Surveyors, farm advisers and long-range video pilots need to map large areas from fields with no runway, often working alone. They need an unmanned twin-motor fixed-wing aeroplane that one person can carry in a car, put together on the grass, launch without equipment and land on rough turf. It flies under an autopilot and sends live video. The camera looks straight down, and users change cameras without re-learning the trim.

It is a middle-priced product: cheap enough to repair or replace after a bad landing, but trusted with a good camera. Some owners will later convert it to vertical take-off, so it needs seats for a nose motor (M3 holes in pairs 19 and 25 mm apart) and for a lift boom under each wing.

The maker is a general model-aircraft firm. It has machining, moulding, sheet cutting, printing, woodworking and composite benches, with the usual trade suppliers for electronics, hardware and stock sections.

| Need | Target or limit |
|---|---|
| Volume | 2,000 a year |
| Wingspan | 1,600 mm |
| Largest packed piece | 1.2 m long, 0.4 m wide |
| Field assembly of the flying surfaces | no tools |
| Mass ready to fly, 350 g camera | 4 kg at most |
| Greatest take-off mass | 5 kg, flown to 3 g |
| Camera | up to 600 g; held at 5 g forward on landing |
| Camera size | body 110 x 63 x 36 mm; lens 60 mm across, 23 mm long, 15 mm off centre; 1/4-20 tripod socket (ISO 1222) |
| Flight time at 17 m/s, 350 g camera | 90 min at least |
| Standard supply | 14.4 V nominal |
| Optional large pack, for flights without the survey camera | six cells, 200 x 92 x 65 mm |
| Hottest day | 30 °C |

**Design reasoning**

**What the flight asks for**

I start with mass, because everything else follows it. My budget with a 350 g camera is 3.22 kg, of which the battery is nearly a third. A 1,600 mm wing with a chord of 230 mm at the root and 195 mm near the tip has about 0.34 m². At a lift coefficient of 1.2 it stalls near 11 m/s, which I expect one person to reach with a throw and full throttle. At 5 kg the stall rises to 14 m/s, so a heavy launch needs a run and some wind. Turning propellers could cut the thrower, so the autopilot, once programmed for it, holds them still until 0.3 s after the throw's push has ended. It then starts them only if the aeroplane still moves at over 6 m/s, which it doesn't after a throw broken off in the hand, standing or at a run of up to 5 m/s. A faster run could start them in the hand, so the instructions must forbid it. At a throw of about 8 m/s it is by then 2.4 m away and has fallen 0.44 m at most; the height lost until it flies is to be tested.

Cruising at 17 m/s with an assumed glide ratio of 10 takes 3.2 N × 17 m/s = 54 W at the propellers. At 50% drive efficiency, with 8 W for electronics, that is about 116 W. Twenty lithium-ion cells, four in series, hold 14.4 V × 15 Ah = 216 Wh. Using 90% of that gives about 100 minutes.

The structural case is 3 g at 5 kg, or 74 N on each wing, acting about 350 mm from the centre line.

**Where to cut the aeroplane**

A one-piece wing is too long to pack. A joint outboard of the motors would avoid power plugs, but the centre piece would be over 560 mm wide. I cut the wing at 103 mm from the centre line, beside the hull. The panels are then 697 mm long, and the largest piece is the 1,070 mm fuselage. The motors sit 252 mm out, which leaves about 60 mm between propeller and hull.

For the body I compare a plastic shell, a laid-up composite shell and moulded bead foam. The hull has about 0.4 m² of skin, so 1.5 mm of ABS would weigh 0.63 kg, a fifth of the aeroplane. Composite lay-up costs too many hours at 2,000 a year. Foam pays for its tools at that volume, absorbs landings and can be glued in the field. It carries point loads badly, so the large ones go into plywood, carbon or moulded plastic.

**Keeping the balance**

With the camera in the nose, 600 g placed 200 mm further forward would move the balance by 0.6 × 200 / 3.47 = 35 mm, a sixth of the chord. I put it across the cabin 62 mm behind the leading edge, at the balance point. The battery goes ahead of it and slides 108 mm, which shifts the balance by 0.97 × 108 / 3.22 = 33 mm. It is drawn at the front of that travel, so this covers only a light tail; ballast for a heavy one has to be worked out from weighed foam.

The stabiliser has about 0.07 m² on a 0.63 m arm: a tail volume of 0.07 × 0.63 / (0.34 × 0.21) = 0.6, which is enough for a steady survey platform.

**Carrying the wing**

One 12 × 10 mm carbon tube, 900 mm long, takes the bending. An 8 × 6 mm tube behind it stops twist. At the joint the main tube stands alone between its sleeves: 74 N × 247 mm = 18.3 N·m over a section modulus of 88 mm³ gives 208 MPa; even woven carbon in epoxy bears about 570 MPa in compression. A 10 × 8 mm tube would see 315 MPa and bend 1.8 times as much.

The tube ends 450 mm out. From there a 12 × 11 mm tip spar, glued 60 mm into the same sleeve, runs on to 730 mm. In the small gap between them the sleeve alone carries 27 N × 160 mm, about 80 MPa.

Screws would hold the panels on, but ordinary ones need a tool and thumb screws can be left loose. A sprung stainless hook catches a steel plate on each panel instead, and a finger behind its tail frees it. A blind-mating connector carries motor current and signals in the same movement. Its contacts float by 0.6 mm and the tubes have 0.1 mm of play, so the tubes take the shear.

Inside the hull, two plywood saddles hang the frames, floor and tray from the cross sleeves. The camera's load reaches the spar mostly this way. The battery stands ahead of the front frame, where the floor's edges also bear in the hull's foam. A flat rib behind the battery socket takes the 60 N of plugging and unplugging edgewise into both saddles.

**Drive and controls**

Each 900 rpm/V outrunner turns a 9 × 6 inch propeller directly. At 11,000 rpm the pitch speed is 0.152 × 183 = 28 m/s, well above cruise. I expect 13 N and 23 A each at full throttle. That current means about 0.24 N·m against a rated 0.3. On a full battery, at 16 N, it is 0.24 × 16 / 13 = 0.30 N·m, just its rating, so a heat test has to show whether full throttle needs a time limit. The motor's own two ball bearings carry the shaft. Plywood bearers tie each firewall to the spar sleeve. Both motors at their 40 A peak, plus 3 A of other loads, make 83 A; the two plugs in the plus lead are rated for 90 A, the pack and its fuse for 100 A. The wing plugs and speed controllers are rated for 40 A each, so at the peak they have no margin; the autopilot's current limit has to be set below it.

For the ailerons at 25 m/s and full throw, I take a hinge coefficient of 0.25: 375 Pa × 0.0142 m² × 0.0505 m × 0.25 = 0.07 N·m. A micro servo stalls at 0.22 N·m; through the 22.5:15 levers, a third of that gives 0.11 N·m for steady use. By the same working the elevator needs 0.04 and has 0.10 N·m, and the rudder needs 0.03 and has 0.09 N·m.

One servo works both elevator halves through a 3 mm square bar. Each half slides onto the bar with its stabiliser, and two slightly oversize dogs take up the play there. A cross tube and one thumb screw hold each stabiliser half.

**What the processes ask of the shapes**

The moulded foam pieces use two-part tools; the right fuselage half adds a slide for the elevator servo's pocket. The fuselage parts on its centre plane. The wing's underside is flat, so the grooves and pockets open downward; a die-cut foam strip closes most of them. The nacelle's lower half is a separate cowl, because the wing couldn't leave its tool with it on. I keep 9 mm of foam at ribs and seats and 5 mm in the panels between. Stabiliser, elevator and tail plates are symmetrical top to bottom, so one tool serves both sides.

All plywood is 3 mm and laser cut, which lets the frame key itself together with tabs. Root plates are injection moulded in glass-filled nylon where the hook pulls, covers in ASA for sunlight, and sliding latch parts in plain nylon. The power board is made to my own layout; motors, servos, carbon tube, the other electronics and screws are bought.

**Leads, heat and access**

The battery feeds a power board under the main hatch. From there 14 AWG pairs run to the wing plugs, and three separately fused leads feed the regulator, video transmitter and autopilot. The video transmitter sits in the left flank with its fins in the airstream. I estimate a 15 K rise in flight, so 45 °C on a 30 °C day. On the ground the autopilot keeps it off.

A short circuit after a bad landing could start a fire. With about 0.02 Ω in cells and leads it would draw 14.4 / 0.02 = 720 A. A 100 A strip fuse on the pack's plus terminal carries the 83 A peak and melts at seven times its rating.

The battery's plug lies only 50 mm behind the propellers and pulls out toward them. So the plus lead runs on to a second plug in the right flank, 220 mm behind the propellers. A hand reaches it from behind, under the wing, and pulls it out sideways. It goes in last and comes out first. Its socket sits on a plywood plate, glued inside the right hull half before the frame goes in; 60 N on 576 mm² of foam is 0.1 MPa, to be tested.

The plywood frame is fitted out on the bench and glued between the hull halves together with the tail leads. The wings latch to their stub plates while those are being bonded, so each joint lines itself up. Autopilot and board later come out upward through the main hatch. The camera bay drops out on four screws with its lead still connected.

**Check against the brief**

- Wingspan: met, 1,600 mm.
- Packed size: met as drawn. The fuselage is 1,070 mm long, of 1,200 allowed, and about 310 mm high with its aerials; a wing panel with its motor is about 320 mm wide. Propellers further forward make that at least 320 + 41 = 361 mm, to be checked against the 400 mm limit once they are placed.
- Tool-free assembly: met for wings and stabiliser.
- Mass: 3.22 kg by budget, to be weighed. Foam density is my least certain figure.
- 3 g at 5 kg: met in the tubes, at 208 MPa at the joint, and at most 74 N × 295 mm / 88 mm³ = 250 MPa at the saddles if the cross sleeve gave no help, against 570 MPa; floor, foam and glue lines are to be tested.
- Camera: the given body fits the floor's 112 × 65 mm opening, and the lens the plate's 64 mm hole. The tripod screw enters 7.5 − 3 = 4.5 mm, to ISO 1222. At 5 g, 30 N bends the front plywood cheek over the floor's edge to about 7 MPa; the whole cradle is to be tested.
- Changing cameras: 250 g more, about 15 mm from the balance point at worst, moves it by 0.25 × 15 / 3.47 = 1 mm; trim to be tested.
- Hand launch and landing on turf: to be tested. At 5 kg in still air the launch is missed, and getting back to 11 m/s would take 5 / 3.22 = 1.55 times the wing area. Will the buyer accept that it waits for wind? Landing on turf is missed until the propellers fold.
- 90 minutes: about 100 expected, to be tested.
- 14.4 V supply: met, by four cells of 3.6 V in series.
- Large pack: fits the frames' 96 mm opening, only with the camera and its cradle out; its place for balance is to be worked out from its mass. On six cells the autopilot limits the throttle to 4 / 6 = 67%, which keeps these motors at their usual voltage. That pack needs the same fuse.
- 30 °C: to be tested.
- Vertical take-off seats: fitted, the nose holes 19 and 25 mm apart behind a glued cap that must be cut off. The single M3 nut under each wing doesn't stop a boom from turning, so each plate needs a second; their strength is to be tested with the conversion's loads.
- Cost at 2,000 a year: not costed; tools and parts have to be priced before release.

Some weak spots stay open. The propeller tips clear the belly line by only 15 mm, so a landing with a blade down can break it. Rough turf is the ordinary landing, so folding propellers are needed, mounted further forward: from here their blades, hinged about 15 mm out, would fold 114 − 15 − 58 = 41 mm past the wing's leading edge. The elevator linkage keeps about 0.6° of lash; if it flutters in flight tests, its hub and pins need a closer fit. The tail leads are shut in between the hull halves and the video transmitter is glued in, so both are hard to replace; the leads need a draw-through way and the transmitter a screwed seat. In flight only the fuse can cut the current, at a short circuit; the autopilot cuts only the throttle, and on the ground the rear plug is the hard stop. I have to ask the buyer whether that is enough.

The model below still has fixed propellers. Next:

1. Program and try the delayed start, also with throws broken off at a run; this holds up release.
2. Choose and place the new blades, and get the buyer's answers on heavy launches and on cutting the current; release waits for both.

design.py (build123d, millimetres) builds the pieces and their assembly, and ends with product, the parts list, where each made piece names the folder of its shop programs. Its other words: bodies: what moves as one, the first standing still; joins: how the copies of a body hold; joints: a tree, each at 0 in the pose drawn; stops: copies that meet at the end of a range; loops: pins that close a linkage; springs: their two ends; cables: drawn only; order: each copy with the way it comes from, and how far; show: about six seconds of the product at work; carries: the load of its use; yearly: how many are made in a year; spec: the ratings, loads, sizes and flows of such a product; drives: what moves each axis; tools: tool points with their payload; balances: it walks, flies, swims or balances. Part 1 of 4:

FILE: design.py
"""Twin-motor foam survey aeroplane, 1600 mm span, with drives, autopilot, battery and camera.

x points to the nose from the wing's leading edge, y to the left wing, z up from the belly.
Handed pieces are built for the left side and mirrored; side is 1 on the left and -1 on the right.
"""
import math
from bisect import bisect
from functools import cache
from itertools import accumulate

from build123d import *


LEFT, RIGHT = 1, -1
SIDES = (RIGHT, LEFT)
PLY = 3  # plywood thickness
GLUE = 0.1  # gap of a glue line
SEAM, HATCH_SEAM = 0.5, 0.8  # gap round the canopy and the camera bay; round the main hatch, whose ends swing
DRAFT = 1  # degrees

# ---------------------------------------------------------------- fuselage
# x, half width, bottom, top, height of the widest line, fullness above and below it (2 is an ellipse)
BODY = [
    (-811, 3, 74, 81, 77, 2, 2),
    (-790, 10, 66, 88, 77, 2, 2),
    (-720, 20, 53, 101, 77, 2.3, 2.3),
    (-620, 32, 36, 118, 78, 2.5, 2.5),
    (-520, 44, 22, 135, 81, 2.7, 2.8),
    (-420, 57, 12, 148, 84, 2.8, 3),
    (-330, 66, 5, 158, 86, 2.8, 3.3),
    (-240, 73, 1, 166, 86, 2.8, 3.5),
    (-150, 76, 0, 170, 85, 2.8, 3.5),
    (-60, 77, 0, 169, 83, 2.8, 3.5),
    (20, 77, 0, 166, 79, 2.6, 3.3),
    (90, 74, 4, 156, 73, 2.4, 3),
    (150, 64, 14, 139, 67, 2.2, 2.6),
    (195, 49, 25, 116, 63, 2.1, 2.3),
    (230, 30, 37, 91, 61, 2, 2),
]
NOSE = [(240, 23, 42, 83), (248, 17, 47, 76), (254, 11, 52, 70), (258, 5, 57, 65), (259, 1.5, 59.5, 62.5)]  # x, half width, bottom, top
TAIL_X, CAP_X, NOSE_Z = BODY[0][0], BODY[-1][0], BODY[-1][4]
WALL, SKIN = 9, 5
BAYS = [(-505, 212), (-626, -517)]  # cabin and tail bay, with a bulkhead between
PANELS = [(-670, -648), (-632, -517), (-505, -344), (-329, -159), (-144, -20), (-5, 150)]  # thin between the frames, from x to x
# behind the stiffeners and the floor, round the camera bay, under the nose and round the video transmitter and the rear plug: x to x, z to z
SIDE_RIBS = [(-680, -140, 56, 68), (-164, 160, 27, 42), (-117, -5, -5, 30), (120, 160, -5, 30), (-208, -155, 74, 106)]
BULKHEAD_WINDOW = (-27, 27, 49, 105, 14)  # y to y, z to z, corner radius
SPIGOT_D, SPIGOT_L = 26, 6  # nose cap's spigot
PEG_D, PEG_L, PEG_BOSS = 6, 5, 17
PEGS = [(204, 96), (80, 14), (-200, 10), (-511, 36), (-511, 118), (-718, 63), (-775, 78)]  # x, z
STIFFENER_D, STIFFENER_Z, STIFFENER_X, STIFFENER_DEPTH = 4, 62, (-144, -674), 7.5  # from the rear wing frame to the tail tube; its axis under the skin
LEAD_WAY = (-702, -500, 9, 87, 94)  # tail leads: x to x, half width, z to z
SCOOP, SCOOP_Z = [(-18, 78), (-30, 64.5), (-56, 64.5)], (97, 121.5)  # under each wing root, a dish for the finger behind the hook, whose open rear end takes in cooling air: x, y; z to z
SCOOP_WALL, SCOOP_THROAT = 4.5, 6
AIR_OUTLET = (-440, -410, 12)  # under the tail cone: x to x, half width
FAIRING_HOLLOW, CONE_HOLLOW = [(-526, 112), (-526, 126, 3), (-556, 133, 3), (-620, 121, 3), (-620, 100)], [(-713, 72, 3), (-713, 96, 3), (-740, 89, 3), (-740, 72, 3)]

SILL_Z, CANOPY_REAR = 117, -23
CANOPY_LINE = [(198, 131), (180, SILL_Z, 8), (20, SILL_Z, 12), (11, 146, 14), (CANOPY_REAR, 157), (CANOPY_REAR, 200)]  # x, z, corner radius; rises at the tip for a blunt edge
CANOPY_PIVOT, CANOPY_TILT = 171, 8  # it rocks open on the deck at this x, by so many degrees, and is drawn out aft
CANOPY_OPENING = [(-6, 47.5, 1), (30, 54, 20), (95, 52, 100), (143, 47.5, 6), (160, 32, 6)]  # x, half width, corner radius; it passes a six-cell pack of 200 x 92 x 65
CANOPY_LIP = [(36, 53, 4), (95, 51.3, 100), (142.7, 46.8, 6), (159.4, 31.7, 6)]
CANOPY_HOLLOW, CANOPY_PANEL = [(0, 30, 8), (40, 46, 20), (95, 44, 80), (144, 39, 5)], (54, 116)  # the second is hollow from side to side
DECK_Z, BRIDGE_Z = 109, 146  # undersides of the canopy's sill and of the bridge behind it
HATCH_FRONT, HATCH_REAR, LEDGE_Z = -70, -335, 152
HATCH_PLAN = [(HATCH_REAR, 41, 8), (-200, 46, 400), (HATCH_FRONT, 46, 8)]  # x, half width, corner radius
LEDGE_LINE = [(HATCH_FRONT + 5, LEDGE_Z), (-150, LEDGE_Z), (HATCH_REAR - 5, 141)]  # x, z
HATCH_OPENING = [(-328, 33, 8), (-200, 38, 400), (-78, 38, 8)]
HATCH_HOLLOW = [(-292, 33, 10), (-90, 37.5, 10)]
CEILING = [(240, DECK_Z), (14, DECK_Z), (3, 139), (-26, BRIDGE_Z), (-150, BRIDGE_Z - 1), (-345, 134), (-346, 150), (-378, 146), (-385, 136.5), (-505, 121.5)]  # x, z
TONGUE_L, TONGUE_W, TONGUE_IN = 24, 40, 9  # plywood tongue of both hatches; the canopy's ends 4 ahead of the front battery strap
FRONT_COVER, REAR_COVER = (-64, -25, 22), (-467, -386, 20)  # x to x, half width
FRONT_COVER_Z, REAR_COVER_DEPTH, COVER_WALL = 161, 7, 1.5
CAMERA_X, CAMERA, LENS_Y = -62, (63, 110, 36), 15  # it lies across the cabin at the balance point, so its weight doesn't change the trim
BELLY_BAY = (CAMERA_X - 49, CAMERA_X + 49, 60)  # the camera bay's opening: x to x, half width
LENS_D, WINDOW, WINDOW_Z, WINDOW_LEDGE = 60, (55, 1.1), 6.5, 4  # the glass under the lens: diameter, thickness; its seat above the belly; the ledge behind it
BELLY_SCREWS = [(x, y) for x in (BELLY_BAY[0] + 9, BELLY_BAY[1] - 9) for y in (-48, 48)]
BELLY_HOLLOW = [(-39.5, 41, 4), (-32.5, 41, 2), (-32.5, 54.5, 8)]  # a quarter of it, between the screws: x from the camera's middle, y, corner radius
BELLY_PLATE = (BELLY_BAY[0] + 4, BELLY_BAY[1] - 4, BELLY_BAY[2] - 1.5)  # x to x, half width

# ---------------------------------------------------------------- hatch latches
SLIDER_TRAVEL, BOLT_TRAVEL = 8, 6
LATCH_L, LATCH_W, LATCH_H, KNOB, KNOB_T, KNOB_H = 36, 7.4, 10.6, (-11, -6), 2.4, 12  # main hatch's latch; its knob from x to x
BOLT_T, BOLT_NOSE, BOLT_TAIL, BOLT_RAIL, BOLT_SPRING_Z = 4, 3.2, -50, -6.4, -4.05  # x of its ends; the top of its long tail, which keeps it from cocking
STRIKER_W, STRIKER_FOOT = 9, 141
LATCH_SLOPE = 5.5  # degrees, as the spine falls
SLIDER_W, SLIDER_NOSE = 12, -15.5  # canopy's slider: width, x of its nose
LATCH_SPRING = dict(wire=0.35, outer=4.2, active_coils=8, free_length=19, fitted_length=15)
SPRING_TAB = 4.3  # on the wing frame; the canopy spring's end coil is pushed over it
CANOPY_SPRING = dict(wire=0.4, outer=6, active_coils=8, free_length=24, fitted_length=15)  # lifts the unlatched canopy's rear by 7 for the fingers

# ---------------------------------------------------------------- plywood frame
FLOOR_Z = 33
FLOOR_PLAN = [(-158, 66, 4), (30, 66, 60), (90, 61, 60), (150, 47, 40), (178, 35, 5)]  # x, half width, corner radius
FLOOR_WINDOWS = [(-148, -112, -54, 54), (-14, 42, -18, 18), (48, 112, -18, 18), (118, 168, -18, 18)]  # x to x, y to y; a finger reaches the straps through them
FRAME_X = (-14, -153)  # rear faces of the two wing frames
FRAME_TOP = 141
FRAME_SIDE = [(66, FLOOR_Z + PLY), (70, 56, 40), (70, 100, 40), (65, 124, 40), (55, FRAME_TOP, 8)]  # y, z, corner radius
FRAME_FOOT, FRAME_OPENING = (52, 60), (48, 123)  # tab from y to y; half width and top of the battery's way
TRAY_Z, TRAY_W, TRAY_X, TAB_W, TAB_X = 106, 52, (-204, -74), 12, (-136, -86)  # the tray lies under the main hatch, tabbed into the saddles
SADDLE_TAB = (106, 118)  # z to z
RIB_REAR, RIB_TAB_X, RIB_FINGER = -36, -28, (20, 40)  # the rib behind the battery socket: its rear edge, its tabs in the saddles, its fingers in the frame from y to y
TAIL_FRAME = [(28, 12, 30), (54, 30, 30), (60, 86, 150), (54, 128, 30), (20, 153, 30)]  # y, z, corner radius
TAIL_FRAME_OPENING = [(22, 23, 20), (44, 37, 20), (49, 86, 100), (44, 122, 20), (18, 139, 20)]
NOSE_MOUNT_D = 42
NUT_D, NUT_FLANGE = 4.2, 8.5  # M3 press-in nut

# ---------------------------------------------------------------- wing
LEADING_Z, UNDER_Z, EDGE = 133, 125, 3  # leading edge, flat underside, thickness of trailing edges
INCIDENCE = 0.028  # slope of the chord plane, 1.6 degrees
JOINT_Y, BAND = 103, 13  # wing joint, and the width of each root plate
ROOT_CHORD, ROOT_CREST = 230, 21
# y, leading edge, trailing edge, crest above the chord, underside
PANEL = [(JOINT_Y + BAND, 0, -ROOT_CHORD, ROOT_CREST, UNDER_Z), (748, 0, -195, 18, UNDER_Z)]
WING_TIP = [PANEL[-1], (760, -1.5, -194, 17.3, 125), (772, -8, -193, 15.6, 125.1), (783, -23, -192, 13, 125.3), (791, -48, -190, 9.6, 125.6), (797, -84, -186, 5.6, 126), (800, -128, -176, 1.6, 126.6)]
WING_FAIRING = [(JOINT_Y - BAND, 0, 0), (82, 0.4, 0), (74, 1.4, 2), (66, 3, 7), (58, 4.4, 11), (48, 5, 11)]  # y, growth all round, more at the nose
PLATE_WALL, PLATE_WEB = 1.5, 1.5
PANEL_PLATE_END = 0.92  # share of the chord
MAIN_TUBE = dict(x=-60, z=138, d=12, bore=10, length=900)
REAR_TUBE = dict(x=-135, z=136, d=8, bore=6, length=500)
TUBES = (MAIN_TUBE, REAR_TUBE)
TUBE_WALL, SLEEVE_PLAY, TUBE_PLAY = 0.5, 0.1, 0.2  # sleeves are 1 larger than their tubes; play in a ground sleeve, and in foam
TIP_SPAR = dict(MAIN_TUBE, bore=11, start=MAIN_TUBE["length"] / 2 + 0.5, length=280)  # glued into the main sleeve's outer end, where it also stops the main tube
SPAR_LAP = 60
WING_SLEEVES = [(MAIN_TUBE, MAIN_TUBE["length"] / 2 + SPAR_LAP - JOINT_Y), (REAR_TUBE, REAR_TUBE["length"] / 2 - JOINT_Y)]  # tube, length
STRIP_T, STRIP_PLAN = 3, (-22, -146, JOINT_Y + BAND, 766)  # spar cover: x to x, y to y
WIRE_WAY = (-80, -98, 139)  # x to x, ceiling
WING_BAYS = [(-125, -72, 136, 216), (-125, -72, 222, 282), (-141, -72, 288, 368), (-141, -72, 374, 456), (-141, -72, 462, 475), (-141, -72, 522, 625), (-141, -72, 631, 736),
             (-48, -27, 126, 216), (-48, -27, 288, 436), (-48, -27, 442, 586), (-48, -27, 592, 736), (-141, -27, 742, 760)]
PLUG_X, PLUG_Z, PLUG_W, PLUG_H, PLUG_PITCH = -98, 137, 26, 9, 34
PLUG_FLANGE, PLUG_WELL, PLUG_BACK = (41, 1.5), 3.6, 10  # length and thickness; its seat below the joint face
PLUG_FLOAT = 0.6  # of its sprung contacts, three times what the tubes let the wing move
BOSS_D, BOSS_H, PILOT, PILOT_L = 4.8, 5, 1.7, 5.6  # for 2.2 tapping screws
HOOK_X, HOOK_T, HOOK_PIVOT, HOOK_LIFT = -38, 2, (85.5, 138), 7  # pivot y, z; degrees
HOOK_ARM, HOOK_BARB, HOOK_RAMP, HOOK_PLAY, HOOK_SPRING_Z = 3.4, 2.2, 7, 0.4, 130.5
HOOK_WINDOW, CHEEK_T, HOOK_PIN = (136, 146.7), 2.3, (2, 8)  # z to z; the pin's diameter and length
HOOK_SPRING = dict(wire=0.7, outer=5.2, active_coils=7, free_length=19, fitted_length=14)  # 16 N, which is 5.5 N at the hook's tail
CATCH_T, CATCH_PITCH, CATCH_Z, CATCH_EDGE = 1.5, 13, 135, 139.4  # the barb bears above its pivot, so a pull on the wing keeps it shut
HARD_POINT = (-162, 22, 44)  # lift-boom plate: x, length, width

MOTOR_Y, MOTOR_Z = 252, 129
# x, half width, bottom, top
NACELLE = [(-134, 14, 116, 138), (-112, 21, 105, 141), (-88, 26, 98, 145), (-60, 29, 95, 150), (-35, 31, 94, 154), (-10, 32, 94, 155), (12, 31, 95, 153), (19, 30, 96, 151), (23, 27, 99, 147)]
MOUTH, MOUTH_LIP = 43, 2  # square mouth, x of its upper lip
COWL_Z = 124.5  # the nacelle's lower half is glued on here, so that the wing leaves its tool
FIREWALL_X, FIREWALL_W, FIREWALL_H = -1, 54, 42  # its front face
BEARER_Y, BEARER_TAB, BEARER_TOP = 21, 14, 145
CROSS_PITCH, CROSS_T = 31, 3
MOTOR_D, MOTOR_L, MOTOR_SEAT, STUD_L = 35, 42, 52, 22  # 2820 outrunner with its M6 propeller adapter
MOTOR_HOLES = [(9.5, 45), (12.5, 135), (9.5, 225), (12.5, 315)]  # radius, angle: M3 pairs 19 and 25 apart
MOTOR_BEARING, BEARING_SEATS = (10, 5.06, 4), (1, 32)  # MR105ZZ: outside, bore, width; from the motor's base. Its two rings are one, with play on the 5 mm shaft
PROP_PITCH, HUB_D, HUB_H = 152, 18, 9  # 9 x 6 inch
BLADE = [(6, 11, 6.5), (16, 14, 4.4), (30, 21, 3.2), (48, 25, 2.6), (68, 23, 2), (88, 17.5, 1.5), (104, 11, 1.1), (114.3, 4.5, 0.8)]  # radius, chord, thickness
WASHER_T, SPINNER_D, SPINNER_L = 1.6, 16, 24
ESC_X, ESC_Z, ESC, COWL_OUTLET = -50, 103, (55, 25, 9), (-114, -56, 13.5)  # outlet: x to x, half width

# ---------------------------------------------------------------- tail
TAIL_Z, TAIL_JOINT_Y, TAIL_BAND = 77, 51.5, 8.5
# y, leading edge, trailing edge, thickness
STAB = [(TAIL_JOINT_Y + TAIL_BAND, -626, -786, 16), (220, -663, -786, 12)]
STAB_TIP = [STAB[-1], (230, -668, -786, 11.3), (239, -679, -786, 9.8), (246, -698, -785.5, 7.6), (251, -726, -784, 5.2), (253, -754, -780, 3.4)]
STAB_FAIRING = [(TAIL_JOINT_Y - TAIL_BAND, 0, 0), (36, 1.6, 1), (28, 4, 5), (20, 7, 10), (8, 9, 10)]  # y, growth all round, more at the nose
TAIL_TUBE = dict(x=-670, z=TAIL_Z, d=6, bore=5, length=270)
TAIL_SCREW_X, TAIL_TONGUE = -703, (7, 8, 7)  # tongue along x, y, z
INSERT_HOLE, INSERT_L, TONGUE_HOLE, THUMB_SCREW = 4, 4, 3.1, (10, 4, 8)  # M3 thumb screw: head, its height, shank
TAIL_RECESS, TAIL_RECESS_DEPTH = (-682, -652, 45), 0.5  # the oblong in each tail plate: x to x, and y of its inner edge. It runs out at the joint face, for the tool to draw
DRIVER_Y, COUPLER, HUB, BUSH_L = 34, 3, 7, 67  # elevator driver's inner face; square bar, driver's hub, its bush
FITTING_R, PRONG = 4.5, (-762, 3, 18)  # nose of driver and elevator root; prong's x, diameter, length
RIB_CORE = [(-25, 0.9, 0.3), (-4, 2.7, 0.8)]  # x from the hinge line, half height, corner radius
DRIVE_DOGS, DOG_L, DOG_GRIP, SOCKET_PLAY, HUB_PLAY = [(-22, -20), (-8, -6)], 5, 0.04, 0.2, 0.1  # x to x; each dog is so much too thick on each side
# leading edge x, z, trailing edge x, z, thickness
FIN = [(-542, 148, -784, 91, 31), (-560, 166, -784, 124, 28), (-600, 211, -784, 190, 23.5), (-636, 251, -784, 244, 18.5), (-659, 277, -784, 275, 15.5),
       (-672, 287.5, -784, 288, 13), (-688, 293, -783.5, 294, 9.5), (-716, 296, -782, 297, 4)]
FIN_FAIRING = [(-500, 120, -792, 73, 52), (-512, 131, -790, 79, 44), (-528, 140.5, -787, 85, 36), FIN[0]]
FIN_KEY = (-688, -626, 12, 96)  # x to x, thickness, bottom
FIN_ROD = dict(x=-640, d=6, bore=5, start=56, length=124)

# ---------------------------------------------------------------- control surfaces and linkages
AILERON_X, AILERON_Z, AILERON_Y, AILERON_THROW = -155, 136, (416, 700), 20
ELEVATOR_X, ELEVATOR_END, ELEVATOR_THROW = -750, 212, 20
RUDDER_X, RUDDER_Z, RUDDER_THROW = -737, (113, 265), 25
AILERON_HINGES, ELEVATOR_HINGES, RUDDER_HINGES = (446, 558, 670), (95, 185), (135, 240)
HINGE_MARKS = (-150, (483, 623))  # two small dimples on top of each wing, just ahead of the hinge line: x, y
HINGE_GAP, END_GAP = 1, 1.5  # each side of a hinge line; at a surface's ends
HINGE_D, HINGE_L, AILERON_HINGE_DIP = 3, 17, 12
AILERON_HORN_Y, RUDDER_HORN_Z, ELEVATOR_HORN_Y = 511, 183, 39
AILERON_SEAT, RUDDER_SEAT = 9, 4.5  # horn's seat from the hinge line
HORN_H, HORN_T, HORN_GRIP, HORN_BASE = 13.5, 1.5, 9, (-20, -6, 10)  # base from x to x, width
BACKING_PLATE = [(-22, 3, 1.5), (-5.5, 9, 1.5)]  # a blunt triangle: x, half width, corner radius
HORN_TAB, HORN_FOOT = 9, 2.8  # length of the tab that passes through the surface; its thickness and the blade's foot's
ELEVATOR_HORN, ARM_L, ROD_RUN = 20, 15, 60  # lever arms; from a servo's axis to its hinge line
ROD_D, ROD_L, ROD_THREAD, PIN_D, PIN_HOLE, CLEVIS_L = 2, 40, 12, 1.5, 1.55, 18
SERVO_L, SERVO_W, SERVO_EARS, SERVO_AXIS = 22.8, 12.2, 32.3, 6.1  # micro servo; its axis from the nearer end
SERVO_LEVELS = (-30.2, -14.3, -11.8, -7.5, -3.5)  # bottom, under and over the ears, lid, collar: from the arm's middle plane
SPLINE_D, SERVO_NM, SERVO_SPEED = 4.8, 0.22, 550
AILERON_SERVO_Z, RUDDER_SERVO_Y = 132.3, 3

# ---------------------------------------------------------------- equipment
BATTERY_X, BATTERY, BATTERY_EDGE, VOLTS = 132, (102, 70, 67), 6, 14.4  # twenty cells across, in four rows
BATTERY_FRONT = 184
BATTERY_LOOP = [(71, 89), (60, 73), (52, 64), (42, 61), (32, 65), (25, 79), (32, 108), (24, 123)]  # x, z: its leads, 150 long, hang slack, so that it can be plugged in and pulled anywhere along its travel
GRIP_PAD, GRIP_PAD_T, GRIP_PAD_Y = (-26, 166, -5, 5, 3), 1, 27  # two strips under the battery: x to x, y to y, corner radius
STRAP_W, STRAP_T, CLOSURE_T, BATTERY_STRAP_L = 20, 1.2, 4, 380  # the closure is both layers with their hooks and loops mated
STRAP_ROW = [131 - 34 * k for k in range(5)]
STRAP_X = STRAP_ROW[:2]  # the front strap lies over the pack's middle; both close on top, under the canopy's hollow
STRAP_SLOTS = [*((x, BATTERY[1] / 2 + 1) for x in STRAP_ROW), (75, 47), (5, 47)]  # x, y: along the battery's travel, and for the six-cell pack
CAMERA_PAD, CAMERA_PAD_T, CAMERA_PAD_Y = (-30, 30, -4, 4, 2), 3, 50  # two strips of foam under the camera: x to x, y to y, corner radius
CAMERA_STRAP_Y, CAMERA_STRAP_L = -29, 260  # round the grip end, beside the lens
CRADLE_X = (CAMERA_X - CAMERA[0] / 2 - PLY, CAMERA_X + CAMERA[0] / 2 + 0.2)  # rear faces of the cradle's two cheeks
CRADLE_SIDE, CRADLE_TAB = [(27, 0), (27, 8, 3), (10, 33, 6)], 10  # a cheek: y from the lens's axis, z from the plate's top, corner radius; the slot under each end
CRADLE_NECK, CRADLE_TOE, CRADLE_PLAY, CRADLE_STOP = 5, 3.5, 0.2, 0.8  # the hook in each slot: neck, toe, play under the plate; from the cheek's left end to the floor's edge
TRIPOD_D, TRIPOD_PITCH, TRIPOD_DEPTH, TRIPOD_Z = 6.35, 1.27, 7, 18  # the camera's 1/4-20 UNC socket, ISO 1222; its height over the camera's face
TRIPOD_SCREW = (16, 4, 7.5)  # head, its height, shank
CAMERA_PLUG, CAMERA_SOCKET = (11, 8, 7), (-8, 26)  # the plug's width, height, and how far it stands out; its socket's y, and height over the camera's face
MICRO_USB, MICRO_USB_L = [(-3.45, 0.9), (-3.45, -0.2), (-2.7, -0.9), (2.7, -0.9), (3.45, -0.2), (3.45, 0.9)], 5.4  # the keyed mouth of the camera's multi terminal
LEAD_NOTCH = (-17, 26)  # y to y: the floor is open behind the camera for its plug, lead and screw
PILOT_X, PILOT_PITCH, PILOT_BOX = -180, 30.5, (-32, 20, 20, 10)  # the box about its screws: x to x, half width, height
DAMPER_D, DAMPER_H, DAMPER_THREAD = 7, 8, 4
BOARD_X, BOARD, BOARD_CORNER, BOARD_HOLES = -104, (48, 66, 1.6), 3, (39, 57)
STANDOFF_D, STANDOFF_H, STANDOFF_HOLE = 5.6, 3, 4.2
POWER_PLUG_Z, POWER_PLUG, POWER_FLANGE, POWER_PITCH = 132.5, (21, 10), (40, 12, 3), 32  # XT90E
POWER_KEY = [(-9, -3.7), (9, -3.7), (9, 1.7), (7, 3.7), (-9, 3.7)]  # the XT90's keyed mouth
REAR_PLUG, REAR_PLATE = (-182, 69, 90), (44, 24)  # the second plug's place in the right flank, opposite the video transmitter; its plywood plate
PAD_X, PAD_PITCH = (-2, -14), 19.5  # on the board: plus and minus pads; battery row to each wing's row
HEADER_X, HEADER_Y = 19, {"regulator": -14, "video": 0, "autopilot": 15}  # on the board: three plugs, no two alike
RAIL_X, RAIL_PITCH, RAIL_PLUGS, RAIL_DEPTH, SERVO_PLUG = -26, 2.54, 8, 6, (7.9, 2.5, 14)  # the autopilot's servo rail, for 3-pin servo plugs
# its JST GH sockets, no two alike: x, y, turn, contacts
SOCKETS = {"power": (16.5, 0, 0, 6), "video": (5.5, 16.5, 90, 2), "camera": (-4.5, 16.5, 90, 3), "receiver": (0, -16.5, 90, 4), "satellite": (-14, 0, 0, 8)}
SOCKET_DEPTH = 3
REGULATOR, RECEIVER, GPS = (40, 17, 8), (32, 16, 6), (28, 5, 11.7)  # the satellite receiver's side and thickness, and its seat under the spine
VIDEO, VIDEO_FIN, VIDEO_AT = (36, 22, 6), 6, (-182, 70.5, 90)  # it lies in the left flank under the wing, its fins in the airstream; on the ground the power board keeps it switched off
AERIAL_FOOT, AERIAL_LEAN, AERIAL_D, AERIAL_L = (-476, 9, 120), (7, 13), 3, 195  # two thin tubes in a V behind the rear cover; they lean forward and outward


# ================================================================ shapes that pieces are cut from
def outline(corners, plane=Plane.XY):
    """A face through corners (u, v) or (u, v, radius)."""
    with BuildSketch() as sketch:
        with BuildLine():
            Polyline(*[c[:2] for c in corners], close=True)
        make_face()
        for u, v, radius in (c for c in corners if len(c) > 2):
            fillet(sketch.vertices().sort_by_distance((u, v, 0))[0], radius)
    face = sketch.face()
    return plane * (face if face.normal_at().Z > 0 else -face)


def both_sides(half, flip=1):
    """Corners with their mirror images; flip is the coordinate that changes sign."""
    return [*half, *(tuple(-v if k == flip else v for k, v in enumerate(c)) for c in reversed(half))]


def inset(corners, by):
    """The corners of an outline whose sides are all moved inward."""
    points = [Vector(c[:2]) for c in corners]
    hand = math.copysign(1, sum(a.cross(b).Z for a, b in zip(points, points[1:] + points[:1])))
    moved = []
    for k, corner in enumerate(corners):
        come, go = (points[k] - points[k - 1]).normalized(), (points[(k + 1) % len(points)] - points[k]).normalized()
        at = points[k] + Vector(0, 0, hand).cross(come + go) * (by / (1 + come.dot(go)))
        moved.append((at.X, at.Y, *(r - by * math.copysign(1, hand * come.cross(go).Z) for r in corner[2:])))
    return moved


def prism(corners, axis, start, end, draft=0):
    """Corners (y, z), (x, z) or (x, y), drawn along the axis "x", "y" or "z"; it narrows by draft toward its end."""
    planes = [{"x": Plane.YZ.offset(at), "y": Plane.XZ.offset(-at), "z": Plane.XY.offset(at)}[axis] for at in (start, end)]
    if not draft:
        return Solid.extrude(outline(corners, planes[0]), planes[1].origin - planes[0].origin)
    ends = corners, inset(corners, abs(end - start) * math.tan(math.radians(draft)))
    return Solid.make_loft([outline(c, plane).outer_wire() for c, plane in zip(ends, planes)], ruled=True)


def oblong(u0, u1, v0, v1, radius=0):
    return [(u, v, radius) if radius else (u, v) for u, v in ((u0, v0), (u1, v0), (u1, v1), (u0, v1))]


def block(x0, x1, y0, y1, z0, z1):
    return Solid.make_box(abs(x1 - x0), abs(y1 - y0), abs(z1 - z0), Plane((min(x0, x1), min(y0, y1), min(z0, z1))))


def rod(d, start, way, length, draft=0):
    plane = Plane(start, z_dir=way)
    return Solid.make_cone(d / 2, d / 2 - length * math.tan(math.radians(draft)), length, plane) if draft else Solid.make_cylinder(d / 2, length, plane)


def two_way(corners, axis, thickness):
    """A flat shape with draft both ways from its middle plane."""
    return prism(corners, axis, 0, thickness / 2, DRAFT).fuse(prism(corners, axis, 0, -thickness / 2, DRAFT))


def mirrored(shape, about=Plane.XZ):
    with BuildPart() as other:
        add(shape.mirror(about))
    return other.part


def station(rows, x):
    """The row at x, on curves that pass through the given rows and never overshoot them."""
    rates = [[(v - u) / (b[0] - a[0]) for u, v in zip(a, b)] for a, b in zip(rows, rows[1:])]
    slopes = [rates[0], *([2 * p * q / (p + q) if p * q > 0 else 0 for p, q in zip(a, b)] for a, b in zip(rates, rates[1:])), rates[-1]]
    k = min(max(bisect([r[0] for r in rows], x) - 1, 0), len(rows) - 2)
    h = rows[k + 1][0] - rows[k][0]
    t = (x - rows[k][0]) / h
    return [(1 + 2 * t) * (1 - t) ** 2 * a + t * (1 - t) ** 2 * h * p + t * t * (3 - 2 * t) * b + t * t * (t - 1) * h * q for a, b, p, q in zip(rows[k], rows[k + 1], slopes[k], slopes[k + 1])]


def between(rows, count=18):
    """More rows, on smooth curves through the given ones."""
    numbered = [(k, *row) for k, row in enumerate(rows)]
    return [station(numbered, k * (len(rows) - 1) / count)[1:] for k in range(count + 1)]


def spine(x):
    return station(BODY, x)[3]


def flank(x, z):
    """The hull's half width, at or below its widest line."""
    _, half, bottom, _, mid, _, power = station(BODY, x)
    return half * (1 - ((mid - z) / (mid - bottom)) ** power) ** (1 / power)


def stiffener_y(x):
    return flank(x, STIFFENER_Z) - STIFFENER_DEPTH


def stiffener_line(out=0.0, over=0.0):
    """The left stiffener's axis at z = 0, moved outward and run on at both ends."""
    front, rear = STIFFENER_X[0] + over, STIFFENER_X[1] - over
    return Edge.make_spline([Vector(x, stiffener_y(x) + out) for x in (front + (rear - front) * k / 6 for k in range(7))])


def hoop(x, half, bottom, top, mid, above, below, y=0):
    """A rounded section across x."""
    edges = []
    for high, power in ((top - mid, above), (bottom - mid, below)):
        turns = [k * math.pi / 200 for k in range(201)]
        fine = [Vector(x, y + half * math.copysign(abs(math.cos(t)) ** (2 / power), math.cos(t)), mid + high * abs(round(math.sin(t), 9)) ** (2 / power)) for t in turns]
        run = [0, *accumulate((b - a).length for a, b in zip(fine, fine[1:]))]
        spots = [(bisect(run, s := run[-1] * k / 12) - 1, s) for k in range(1, 12)]
        points = [fine[0], *(fine[i] + (fine[i + 1] - fine[i]) * ((s - run[i]) / (run[i + 1] - run[i])) for i, s in spots), fine[-1]]
        ways = [Vector(0, 0, math.copysign(run[-1] / 12, way * high)) for way in (1, -1)]
        edges.append(Edge.make_spline(points, ways, parameters=list(range(13)), scale=False))
    return Wire(edges)


def spread(start, end, count):
    """Places from start to end, closer together at both ends."""
    return [start + (end - start) * (0.45 * k / count + 0.275 * (1 - math.cos(math.pi * k / count))) for k in range(count + 1)]


@cache
def hull():
    return Solid.make_loft([hoop(*station(BODY, x)) for x in spread(TAIL_X, CAP_X, 24)])


@cache
def room(start, end, wall=WALL):
    """What lies a wall's thickness inside the hull."""
    hoops = []
    for x in spread(start, end, max(round((end - start) / 50), 4)):
        row, ahead = station(BODY, x), station(BODY, x + 1)
        half, bottom, top = (row[k] + way * wall * math.hypot(1, ahead[k] - row[k]) for k, way in ((1, -1), (2, 1), (3, -1)))
        hoops.append(hoop(x, half, bottom, top, *row[4:]))
    return Solid.make_loft(hoops)


def foil(upper, lower, grow=0.0, end=1.0, nose=0.0):
    """A blunt-edged aerofoil from two functions of the share of the chord, which give (along, across).
    grow: offset all round; end: share of the chord where it is cut off; nose: how far the front is drawn out."""
    points = []
    for k in range(-12, 13):
        u = abs(k) / 12
        out = Vector(1.2 * (1 - u * u) ** 24, math.copysign(1 - (1 - u) ** 6, k))
        points.append(Vector(*(upper if k > 0 else lower)(end * u * u)) + out * grow + Vector(nose * (1 - u * u) ** 8, 0))
    return Wire([Edge.make_spline(points, parameters=list(range(25))), Edge.make_line(points[-1], points[0])])


def wing_top(s, front, rear, crest, under):
    nose = LEADING_Z + INCIDENCE * front
    return front + (rear - front) * s, nose + (under + EDGE - nose) * s + crest * math.sqrt(s) * (1 - s) * (1 + 0.55 * s) / 0.465


def wing_foil(y, front, rear, crest, under, **how):
    """A flat-bottomed section, 12% thick."""
    nose = LEADING_Z + INCIDENCE * front

    def lower(s):
        return front + (rear - front) * s, under + (nose - under) * max(1 - 2 * math.sqrt(s), 0) ** 3
    return Plane.XZ.offset(-y) * foil(lambda s: wing_top(s, front, rear, crest, under), lower, **how)


def root_foil(y, **how):
    return wing_foil(y, *PANEL[0][1:], **how)


def wing_height(x, y):
    _, front, rear, crest, under = station(PANEL, y)
    return wing_top((x - front) / (rear - front), front, rear, crest, under)[1]


def tail_half(s, thickness):
    return EDGE / 2 * s + (thickness - EDGE / 3) / 2 * math.sqrt(s) * (1 - s) / 0.385


def tail_foil(chord, thickness, **how):
    """A symmetric section, its nose at the origin."""
    return foil(lambda s: (-chord * s, tail_half(s, thickness)), lambda s: (-chord * s, -tail_half(s, thickness)), **how)


def stab_foil(y, front, rear, thickness, **how):
    return Plane.XZ.offset(-y) * Pos(front, TAIL_Z) * tail_foil(front - rear, thickness, **how)


def stab_root(y, rear=None, **how):
    """The stabiliser's root section, cut off at x = rear."""
    _, front, edge, thickness = STAB[0]
    return stab_foil(y, front, edge, thickness, end=(front - rear) / (front - edge) if rear else 1, **how)


def stab_half(x):
    _, front, rear, thickness = STAB[0]
    return tail_half((front - x) / (front - rear), thickness)


def fin_plane(row):
    chord = Vector(row[0] - row[2], 0, row[1] - row[3])
    return Plane((row[0], 0, row[1]), x_dir=chord, z_dir=chord.cross(Vector(0, 1, 0)))


def fin_loft(rows):
    return Solid.make_loft([fin_plane(r) * tail_foil(math.hypot(r[0] - r[2], r[1] - r[3]), r[4]) for r in between(rows, 3 * len(rows) - 3)])


@cache
def wing_skin():
    return Solid.make_loft([wing_foil(*r) for r in PANEL], ruled=True).fuse(Solid.make_loft([wing_foil(*r) for r in between(WING_TIP)]))


@cache
def stab_skin():
    return Solid.make_loft([stab_foil(*r) for r in STAB], ruled=True).fuse(Solid.make_loft([stab_foil(*r) for r in between(STAB_TIP, 15)]))


@cache
def fin_skin():
    return fin_loft(FIN)


@cache
def nacelle():
    return Solid.make_loft([hoop(*row, LEADING_Z + 1, 4.5, 4.5, y=MOTOR_Y) for row in between(NACELLE, 24)])


def surface_nose(x, across, throw):
    """Corners of all that lies behind a hinge line, bevelled both ways for its throw."""
    back = x - HINGE_GAP - 20 * math.tan(math.radians(throw + 2))
    return [(x - HINGE_GAP, across - EDGE / 2), (x - HINGE_GAP, across + EDGE / 2), (back, across + 20), (x - 100, across + 20), (x - 100, across - 20), (back, across - 20)]


# ================================================================ places
def servo_plane(name, side=RIGHT):
    """Origin on the output axis in the arm's middle plane, z out of the case, the case's longer end at -x."""
    return {"aileron": Plane((AILERON_X + ROD_RUN, side * AILERON_HORN_Y, AILERON_SERVO_Z), (1, 0, 0), (0, side, 0)),
            "elevator": Plane((ELEVATOR_X + ROD_RUN, side * ELEVATOR_HORN_Y, TAIL_Z), (1, 0, 0), (0, side, 0)),
            "rudder": Plane((RUDDER_X + ROD_RUN, RUDDER_SERVO_Y, RUDDER_HORN_Z), (-1, 0, 0), (0, 0, 1))}[name]


def horn_plane(name, side=LEFT):
    """Origin on the horn's seat beside the hinge line, z out of the surface."""
    return {"aileron": Plane((AILERON_X, side * AILERON_HORN_Y, AILERON_Z - AILERON_SEAT), (1, 0, 0), (0, 0, -1)),
            "rudder": Plane((RUDDER_X, RUDDER_SEAT, RUDDER_HORN_Z), (1, 0, 0), (0, 1, 0))}[name]


class Linkage:
    """A servo, its arm and pushrod, and the surface that they work."""

    def __init__(self, name, servo, arm_way, hinge, horn, throw):
        self.name, self.servo, self.hinge, self.throw = name, servo, Vector(hinge), throw
        self.axis, self.arm_way = servo.z_dir, Vector(arm_way)
        self.arm = Plane(servo.origin, self.arm_way, self.axis)
        self.pins = (servo.origin + self.arm_way * ARM_L, self.hinge + self.arm_way * horn)
        self.run = (self.pins[1] - self.pins[0]).normalized()
        self.clevises = [Plane(pin, self.run * way, self.axis) for pin, way in zip(self.pins, (1, -1))]
        self.rod = Plane((self.pins[0] + self.pins[1]) / 2, self.run, self.axis)
        self.ratio = horn / ARM_L


LINKAGES = [
    *(Linkage(f"{word} aileron", servo_plane("aileron", side), (0, 0, -1), (AILERON_X, side * AILERON_HORN_Y, AILERON_Z), AILERON_SEAT + HORN_H, AILERON_THROW) for word, side in zip(("right", "left"), SIDES)),
    Linkage("elevator", servo_plane("elevator"), (0, 0, 1), (ELEVATOR_X, -ELEVATOR_HORN_Y, TAIL_Z), ELEVATOR_HORN, ELEVATOR_THROW),
    Linkage("rudder", servo_plane("rudder"), (0, 1, 0), (RUDDER_X, 0, RUDDER_HORN_Z), RUDDER_SEAT + HORN_H, RUDDER_THROW),
]
HORNS = [horn_plane("aileron", RIGHT), horn_plane("aileron", LEFT), horn_plane("rudder")]
AILERON_DIP = Vector(-1, 0, 0).rotate(Axis.Y, -AILERON_HINGE_DIP)
# centre, hinge line, way into the moving surface
HINGES = [*((Vector(AILERON_X, side * y, AILERON_Z), (0, 1, 0), AILERON_DIP) for side in SIDES for y in AILERON_HINGES),
          *((Vector(ELEVATOR_X, side * y, TAIL_Z), (0, 1, 0), (-1, 0, 0)) for side in SIDES for y in ELEVATOR_HINGES),
          *((Vector(RUDDER_X, 0, z), (0, 0, 1), (-1, 0, 0)) for z in RUDDER_HINGES)]
LATCH = Plane((HATCH_REAR + SEAM, 0, spine(HATCH_REAR) + 0.3), Vector(-1, 0, 0).rotate(Axis.Y, -LATCH_SLOPE), Vector(0, 0, 1).rotate(Axis.Y, -LATCH_SLOPE))
REAR_ENDS = [Vector(x, 0, spine(x)) for x in REAR_COVER[:2]]
REAR_SEAT = Plane((REAR_ENDS[0] + REAR_ENDS[1]) / 2, REAR_ENDS[1] - REAR_ENDS[0], (REAR_ENDS[1] - REAR_ENDS[0]).cross(Vector(0, 1, 0)))
REAR_HALF = (REAR_COVER[1] - REAR_COVER[0]) / 2
CATCH_Y = JOINT_Y + GLUE + PLATE_WEB + BOSS_H
HOOK_TOP = CATCH_EDGE + 0.05 + HOOK_ARM
COVER_SEAT = FRONT_COVER[0] + 2  # the slider's spring bears here
SLIDER_SEAT = COVER_SEAT + LATCH_SPRING["fitted_length"]
TRAY_TOP, FLOOR_TOP, BELLY_SEAM = TRAY_Z + PLY, FLOOR_Z + PLY, FLOOR_Z - PLY - GLUE
CANOPY_SPRING_AT = (FRAME_X[0] + PLY / 2, 0, FRAME_TOP)  # it stands on the front wing frame
CANOPY_HINGE = Axis((CANOPY_PIVOT, 0, SILL_Z), (0, 1, 0))
STRIKER_LIP = LATCH.from_local_coords((0.7, 0, -COVER_WALL - 0.1)).Z
BOARD_SCREWS = [(BOARD_X + i * BOARD_HOLES[0] / 2, j * BOARD_HOLES[1] / 2) for i in (-1, 1) for j in (-1, 1)]
PILOT_SCREWS = [(PILOT_X + i * PILOT_PITCH / 2, j * PILOT_PITCH / 2) for i in (-1, 1) for j in (-1, 1)]
CROSS_HOLES = [(i * CROSS_PITCH / 2, j * CROSS_PITCH / 2) for i in (-1, 1) for j in (-1, 1)]
MOTOR_SCREWS = [(r * math.cos(math.radians(a)), r * math.sin(math.radians(a))) for r, a in MOTOR_HOLES]


def servo_pocket(plane, out, reach=40):
    """Room for a servo that lies on its side; out is 1 or -1, the way along its y to the open face."""
    bottom, under, over, lid, _ = SERVO_LEVELS
    mid, floor = SERVO_AXIS - SERVO_L / 2, -out * (SERVO_W / 2 + GLUE)
    return [plane * block(mid - SERVO_L / 2 - GLUE, SERVO_AXIS + 4, floor, out * reach, bottom - GLUE, lid + 0.3),
            plane * block(mid - SERVO_EARS / 2 - 0.3, mid + SERVO_EARS / 2 + 0.3, floor, out * reach, under - GLUE, over + 0.6),
            plane * block(-12, 12, floor, out * reach, lid, 4.5)]


def horn_seats(plane):
    """Recesses for a horn's base and its backing plate, and the slot between them."""
    rear, front, wide = HORN_BASE
    mid, seat = (rear + front) / 2, oblong(rear - 0.3, front + 0.3, -wide / 2 - 0.3, wide / 2 + 0.3, 2)
    return [plane * prism(seat, "z", 0, 12), plane * prism(inset(both_sides(BACKING_PLATE), -0.3), "z", -HORN_GRIP, -HORN_GRIP - 12),
            plane * block(mid - HORN_TAB / 2 - GLUE, mid + HORN_TAB / 2 + GLUE, -HORN_FOOT / 2 - GLUE, HORN_FOOT / 2 + GLUE, 1, -HORN_GRIP - 1)]


def drilled(holes):
    """Holes (at, along, d, depth) with the drill's point."""
    return [Plane(at, z_dir=along) * Solid.revolve(outline([(0, 0), (d / 2, 0), (d / 2, depth), (0, depth + 0.3 * d)], Plane.XZ), 360, Axis.Z) for at, along, d, depth in holes]


def hinge_holes(hinges, moving):
    return [(at, Vector(way) if moving else Vector(1, 0, 0), HINGE_D + GLUE, HINGE_L + 1) for at, _, way in hinges]


# ================================================================ fuselage
@cache
def fuselage_blank():
    """The outside of the left half, with its fairings and all that the outer half of the tool forms."""
    hook_y, hook_z = HOOK_PIVOT
    band, tail_band = JOINT_Y - BAND, TAIL_JOINT_Y - TAIL_BAND
    under = -PLATE_WALL - 0.2
    with BuildPart() as half:
        add(hull())
        add(fin_loft(FIN_FAIRING))
        split(bisect_by=Plane.XZ, keep=Keep.BOTTOM)
        add(Solid.make_loft([root_foil(y, grow=grow, nose=nose) for y, grow, nose in between(WING_FAIRING, 15)]))
        add(Solid.make_loft([root_foil(y, grow=under, end=0.9) for y in (band - 1, JOINT_Y - PLATE_WEB - 0.2)]))  # inside the root plate
        tail_stub = Solid.make_loft([stab_root(y, ELEVATOR_X - 11, grow=grow, nose=nose) for y, grow, nose in between(STAB_FAIRING, 12)])
        step = ELEVATOR_X + FITTING_R + 0.5  # bevelled above, where the horn leans forward at full throw
        add(tail_stub.cut(prism([(TAIL_X, 0), (step, 0), (step, TAIL_Z + 3), (step + 12, TAIL_Z + 23), (TAIL_X, TAIL_Z + 23)], "y", DRIVER_Y - 0.5, 60)))
        add(Solid.make_loft([stab_root(y, TAIL_SCREW_X + 26, grow=under) for y in (tail_band - 1, TAIL_JOINT_Y - PLATE_WEB - 0.2)]))
        add(prism([*CANOPY_LINE, (CANOPY_LINE[0][0], 200)], "y", -1, 100), mode=Mode.SUBTRACT)
        # pockets for the wing plug and the hook
        add(prism(oblong(PLUG_X - 23.2, PLUG_X + 23.2, PLUG_Z - 7, PLUG_Z + 7, 3), "y", JOINT_Y, band - 6, DRAFT), mode=Mode.SUBTRACT)
        add(block(PLUG_X - 23.2, PLUG_X + 23.2, band, JOINT_Y, UNDER_Z, PLUG_Z), mode=Mode.SUBTRACT)
        add(block(HOOK_X - 5.2, HOOK_X + 5.2, hook_y - 6, JOINT_Y, UNDER_Z - 6, hook_z + 6.5), mode=Mode.SUBTRACT)
        add(block(HOOK_X - 5.2, HOOK_X + 5.2, band, JOINT_Y, hook_z, 160), mode=Mode.SUBTRACT)
        add(prism([*SCOOP, (SCOOP[-1][0], band), (SCOOP[0][0], band)], "z", *SCOOP_Z), mode=Mode.SUBTRACT)
    return half.part


def hatch_recess(gap=0.0):
    plan = [(x + math.copysign(gap, -200 - x) * (x != -200), half - gap, r) for x, half, r in HATCH_PLAN]
    return prism(both_sides(plan), "z", 130, 190) & prism([*LEDGE_LINE, (LEDGE_LINE[-1][0], 195), (LEDGE_LINE[0][0], 195)], "y", -60, 60)


def saddle_corners():
    front, rear = FRAME_X[0], FRAME_X[1] + PLY
    return [(front, TRAY_Z - 3.5), (front, 127), (MAIN_TUBE["x"] + 8, 148.5, 12), (REAR_TUBE["x"] - 6, 144.5, 8), (rear, 127), (rear, TRAY_Z - 3.5)]


def belly_outline(gap=0.0):
    rear, front, half = BELLY_BAY
    return oblong(rear + gap, front - gap, gap - half, half - gap, 6 - gap)


def battery_room():
    """Its way into the nose"""
    return Pos(BATTERY_FRONT - BATTERY[0] / 2, 0, FLOOR_TOP) * packet(BATTERY[0] + 1, BATTERY[1] + 2, BATTERY[2] + 2 * GRIP_PAD_T, BATTERY_EDGE).solid()

@cache
def fuselage_cores():
    """All that the inner half of the tool forms"""
    roof = prism([*CEILING, (CEILING[-1][0] - 5, CEILING[-1][1]), (CEILING[-1][0] - 5, 200), (240, 200)], "y", -90, 90)
    bosses = [rod(PEG_BOSS, (x, -90, z), (0, 1, 0), 180) for x, z in PEGS]
    bosses.append(block(SCOOP[0][0], SCOOP[-1][0] + SCOOP_THROAT, SCOOP[-1][1] - SCOOP_WALL, 90, SCOOP_Z[0] - SCOOP_WALL, SCOOP_Z[1] + SCOOP_WALL))
    ribs = [block(x0, x1, -90, 90, z0, z1) for x0, x1, z0, z1 in SIDE_RIBS]
    rear, front, half, low, high = LEAD_WAY
    deck, relief, seat = CANOPY_OPENING[-1][0] - 2, math.tan(math.radians(CANOPY_TILT + 2)), GPS[0] / 2 + GLUE
    groove, floor = STIFFENER_D / 2 + GLUE, both_sides([(x + math.copysign(GLUE, x), half + GLUE, r) for x, half, r in FLOOR_PLAN])
    bed = stiffener_line(groove, 1)
    bed = Face(Wire([bed, *Wire.make_polygon([bed @ 1, ((bed @ 1).X, -1), ((bed @ 0).X, -1), bed @ 0], close=False).edges()]))
    return [
        *(room(*bay).cut(roof, *bosses) for bay in BAYS),
        *(part for panel in PANELS for part in room(*panel, SKIN).cut(roof, *bosses, *ribs).solids()),
        prism(oblong(*BULKHEAD_WINDOW), "x", BAYS[1][1] - 1, BAYS[0][0] + 1), prism(FAIRING_HOLLOW, "y", -1, 8), prism(CONE_HOLLOW, "y", -1, 7),
        prism(oblong(*AIR_OUTLET[:2], -AIR_OUTLET[2], AIR_OUTLET[2], 4), "z", 0, 30),
        prism([(deck, DECK_Z - 1), (CANOPY_PIVOT, DECK_Z - 1), (CANOPY_PIVOT, DECK_Z), (deck, DECK_Z + (CANOPY_PIVOT - deck) * relief)], "y", -1, TONGUE_W / 2 + 1),
        rod(CANOPY_SPRING["outer"] + 0.4, CANOPY_SPRING_AT, (0, 0, 1), 20),
        prism(both_sides(CANOPY_OPENING), "z", DECK_Z - 4, 175), prism(belly_outline(), "z", -30, FLOOR_Z),
        *hatch_recess().solids(), prism(both_sides(HATCH_OPENING), "z", 128, LEDGE_Z + 1),
        block(HATCH_FRONT + TONGUE_IN + 1, HATCH_OPENING[-1][0] - 1, -1, TONGUE_W / 2 + SEAM, BRIDGE_Z - 2, LEDGE_Z + 0.1),
        prism(oblong(FRONT_COVER[0] - GLUE, CANOPY_REAR + 4, -FRONT_COVER[2] - GLUE, FRONT_COVER[2] + GLUE, 2), "z", FRONT_COVER_Z - GLUE, 180),
        REAR_SEAT * prism(oblong(-REAR_HALF - GLUE, REAR_HALF + GLUE, -REAR_COVER[2] - GLUE, REAR_COVER[2] + GLUE, 3), "z", -REAR_COVER_DEPTH - GLUE, 10),
        REAR_SEAT * block(-seat, seat, -seat, seat, -GPS[2], -1), REAR_SEAT * prism(oblong(seat - 1, seat + 9, -6, 6, 2), "z", -26, -1),  # the satellite receiver's seat, and its plug's way
        # slots for the plywood
        prism(floor, "z", FLOOR_Z - GLUE, FLOOR_TOP + GLUE), (prism(floor, "z", FLOOR_TOP, FLOOR_TOP + 10) & block(125, CAP_X, -1, 70, 0, 100)).solid(),
        battery_room(),
        *(prism(both_sides([(c[0] + GLUE, c[1] + math.copysign(GLUE, c[1] - 50), *c[2:]) for c in FRAME_SIDE], 0), "x", x - GLUE, x + PLY + GLUE) for x in FRAME_X),
        prism([(c[0], c[1] + GLUE, *c[2:]) for c in saddle_corners()], "y", -1, TRAY_W + PLY + GLUE),
        prism(both_sides([(y + GLUE, z + math.copysign(GLUE, z - 80), r) for y, z, r in TAIL_FRAME], 0), "x", HATCH_REAR - PLY - GLUE, HATCH_REAR + GLUE),
        block(HATCH_REAR - PLY - COVER_WALL - 2 * GLUE, HATCH_REAR + 1, -1, STRIKER_W / 2 + GLUE, STRIKER_FOOT - GLUE, 170),
        rod(NOSE_MOUNT_D + 2 * GLUE, (CAP_X - SPIGOT_L - PLY - 2 * GLUE, 0, NOSE_Z), (1, 0, 0), PLY + 2 * GLUE),
        rod(SPIGOT_D + 2 * GLUE, (BAYS[0][1] - 2, 0, NOSE_Z), (1, 0, 0), 24),
        # tubes, rods and leads
        *(rod(t["d"] + 2 * TUBE_WALL + GLUE, (t["x"], 40, t["z"]), (0, 1, 0), JOINT_Y - 40) for t in TUBES),
        prism(oblong(PLUG_X - 14, PLUG_X + 14, PLUG_Z - 5, PLUG_Z + 5, 3), "y", 40, JOINT_Y - BAND - 5),
        rod(TAIL_TUBE["d"] + TUBE_PLAY, (TAIL_TUBE["x"], -1, TAIL_Z), (0, 1, 0), TAIL_JOINT_Y),
        rod(HUB + 2 * TUBE_WALL + GLUE, (ELEVATOR_X, -1, TAIL_Z), (0, 1, 0), DRIVER_Y + 1),
        Solid.extrude(Pos(0, 0, STIFFENER_Z - groove) * bed, (0, 0, 2 * groove)),
        block(rear, front, -1, half, low, high), block(rear, FIN_KEY[0] + 1, -1, half - 1.5, low, 125),
        block(FIN_KEY[0] - GLUE, FIN_KEY[1] + GLUE, -1, FIN_KEY[2] / 2 + GLUE, high - 1, 150),
        rod(FIN_ROD["d"] + GLUE, (FIN_ROD["x"], 0, FIN_ROD["start"] - GLUE), (0, 0, 1), 50),
    ]


def pegs(gap=0.0):
    return [rod(PEG_D + 2 * gap, (x, -1, z), (0, 1, 0), PEG_L + 1 + 3 * gap, DRAFT) for x, z in PEGS]


def elevator_servo_pockets():
    """In the right half: the way for the lead, open inward; the pocket that the servo goes into from below; the arm's slot, open outward"""
    plane, collar = servo_plane("elevator"), SERVO_LEVELS[4]
    way = block(LEAD_WAY[0], plane.origin.X + SERVO_AXIS, 1, -ELEVATOR_HORN_Y - SERVO_LEVELS[0] - 1, TAIL_Z - 4, LEAD_WAY[3] + 1)
    return way, servo_pocket(plane, -1, 150), plane * prism([(-12, 0), (12, 0), (16, 16), (-16, 16)], "z", collar - 0.8, 14)


def video_pockets():
    """In the left half: the video transmitter's seat, open outward, and the hole for its leads"""
    (x, y, z), (long, wide, _) = VIDEO_AT, VIDEO
    return [prism(oblong(x - long / 2 - GLUE, x + long / 2 + GLUE, z - wide / 2 - GLUE, z + wide / 2 + GLUE, 1.5), "y", y, JOINT_Y), prism(oblong(x - 10, x + 10, z - 5, z + 5, 3), "y", y - 8, y + 1)]


def rear_plug_pockets():
    """In the right half: the seat of the rear plug's plate, open inward, and the plug's way out, through which its screws can be reached"""
    (x, y, z), (long, high), (wide, low, _) = REAR_PLUG, REAR_PLATE, POWER_FLANGE
    return [prism(oblong(x - long / 2 - GLUE, x + long / 2 + GLUE, z - high / 2 - GLUE, z + high / 2 + GLUE, 3), "y", -y, 10 - y),
            prism(oblong(x - wide / 2, x + wide / 2, z - low / 2, z + low / 2, 3), "y", 1 - y, -JOINT_Y)]


def aerial_plane(side):
    x, y, z = AERIAL_FOOT
    return Plane((x, side * y, z), z_dir=Vector(0, 0, 1).rotate(Axis.Y, AERIAL_LEAN[0]).rotate(Axis.X, -side * AERIAL_LEAN[1]))


def fuselage_holes(side=LEFT):
    plane = aerial_plane(side)
    return [(plane.origin + plane.z_dir * 25, -plane.z_dir, AERIAL_D + GLUE, 26)]


@cache
def fuselage_shell():
    with BuildPart() as shell:
        add(fuselage_blank())
        for core in fuselage_cores():
            add(core, mode=Mode.SUBTRACT)
        add(drilled(fuselage_holes()), mode=Mode.SUBTRACT)
    return shell.part


def make_fuselage_left():
    with BuildPart() as half:
        add(fuselage_shell())
        add(pegs(GLUE), mode=Mode.SUBTRACT)
        for pocket in video_pockets():
            add(pocket, mode=Mode.SUBTRACT)
    return half.part


def make_fuselage_right():
    way, pockets, slot = elevator_servo_pockets()
    with BuildPart() as half:
        add(fuselage_shell().mirror(Plane.XZ))
        add(pegs())
        for pocket in (way, *pockets, slot, *rear_plug_pockets()):
            add(pocket, mode=Mode.SUBTRACT)
    return half.part


def make_nose_cap():
    with BuildPart() as cap:
        add(Solid.make_loft([hoop(*row, NOSE_Z, 2, 2) for row in between([(CAP_X + GLUE, *BODY[-1][1:4]), *NOSE], 15)]))
        add(rod(SPIGOT_D, (CAP_X + GLUE, 0, NOSE_Z), (-1, 0, 0), SPIGOT_L + GLUE, DRAFT))
    return cap.part


def canopy_room():
    """All that lies above the canopy's seam."""
    line = [(c[0] + math.copysign(SEAM, 100 - c[0]), c[1] + SEAM * (c[1] > SILL_Z), *c[2:]) for c in CANOPY_LINE]
    tip = [CANOPY_HINGE.position + Vector(x - CANOPY_PIVOT, 0, z - SILL_Z).rotate(Axis.Y, -CANOPY_TILT) for x, z, *_ in line[:2]]
    return prism([(tip[0].X, tip[0].Z), (tip[1].X, tip[1].Z, line[1][2]), (CANOPY_PIVOT, SILL_Z), *line[2:], (tip[0].X, 200)], "y", -120, 120)


def make_canopy():
    with BuildPart() as canopy:
        add(hull() & canopy_room())
        add(prism(both_sides(CANOPY_LIP), "z", SILL_Z + 0.5, DECK_Z - 0.2, DRAFT))
        inside = room(-40, 170, SKIN)
        add(inside & prism(both_sides(CANOPY_HOLLOW), "z", DECK_Z - 1, 175, DRAFT), mode=Mode.SUBTRACT)
        add(inside & block(*CANOPY_PANEL, -90, 90, DECK_Z - 1, 175), mode=Mode.SUBTRACT)
        add(block(CANOPY_REAR - 1, SLIDER_NOSE + 1, -SLIDER_W / 2 - 1, SLIDER_W / 2 + 1, FRONT_COVER_Z - 0.3, 180), mode=Mode.SUBTRACT)  # the slider lies over this step
        add(rod(CANOPY_SPRING["outer"] + 2, CANOPY_SPRING_AT, (0, 0, 1), CANOPY_SPRING["fitted_length"]), mode=Mode.SUBTRACT)  # the spring's seat
    return canopy.part


def latch_slots():
    """For the case, and for the bolt's tail ahead of it; the latch goes in from below."""
    half = LATCH_W / 2 + GLUE
    return [LATCH * block(front - GLUE, 3, -half, half, -25, top) for front, top in ((-LATCH_L, 5), (BOLT_TAIL - BOLT_TRAVEL - 1, BOLT_RAIL + 0.5))]


def make_main_hatch():
    with BuildPart() as hatch:
        add(hull() & hatch_recess(HATCH_SEAM).solid())
        add(room(-300, -85, SKIN) & prism(both_sides(HATCH_HOLLOW), "z", 135, 175, DRAFT), mode=Mode.SUBTRACT)
        for slot in latch_slots():
            add(slot, mode=Mode.SUBTRACT)
    return hatch.part


def belly_cover_blank():
    with BuildPart() as cover:
        add(hull() & prism(belly_outline(SEAM), "z", BELLY_SEAM, -10, DRAFT / 2))
        add(rod(WINDOW[0] + 2 * SEAM, (CAMERA_X, LENS_Y, WINDOW_Z), (0, 0, -1), 12, -DRAFT), mode=Mode.SUBTRACT)
        add(rod(WINDOW[0] - 2 * WINDOW_LEDGE, (CAMERA_X, LENS_Y, WINDOW_Z + WINDOW_LEDGE + 1), (0, 0, -1), 8, -DRAFT), mode=Mode.SUBTRACT)
        add([rod(7, (x, y, FLOOR_Z), (0, 0, -1), 40) for x, y in BELLY_SCREWS], mode=Mode.SUBTRACT)
    return cover.part


def belly_cover_cores():
    """The room for the lens, and for the camera's strap under the plate"""
    hollow = room(*BELLY_PLATE[:2], SKIN) & (Pos(CAMERA_X, 0, 0) * prism(both_sides(both_sides(BELLY_HOLLOW, 0)), "z", FLOOR_Z, 0, DRAFT))
    return [hollow.solid().cut(rod(WINDOW[0] + 2 * WINDOW_LEDGE, (CAMERA_X, LENS_Y, WINDOW_Z + WINDOW_LEDGE), (0, 0, -1), 12)).solid()]
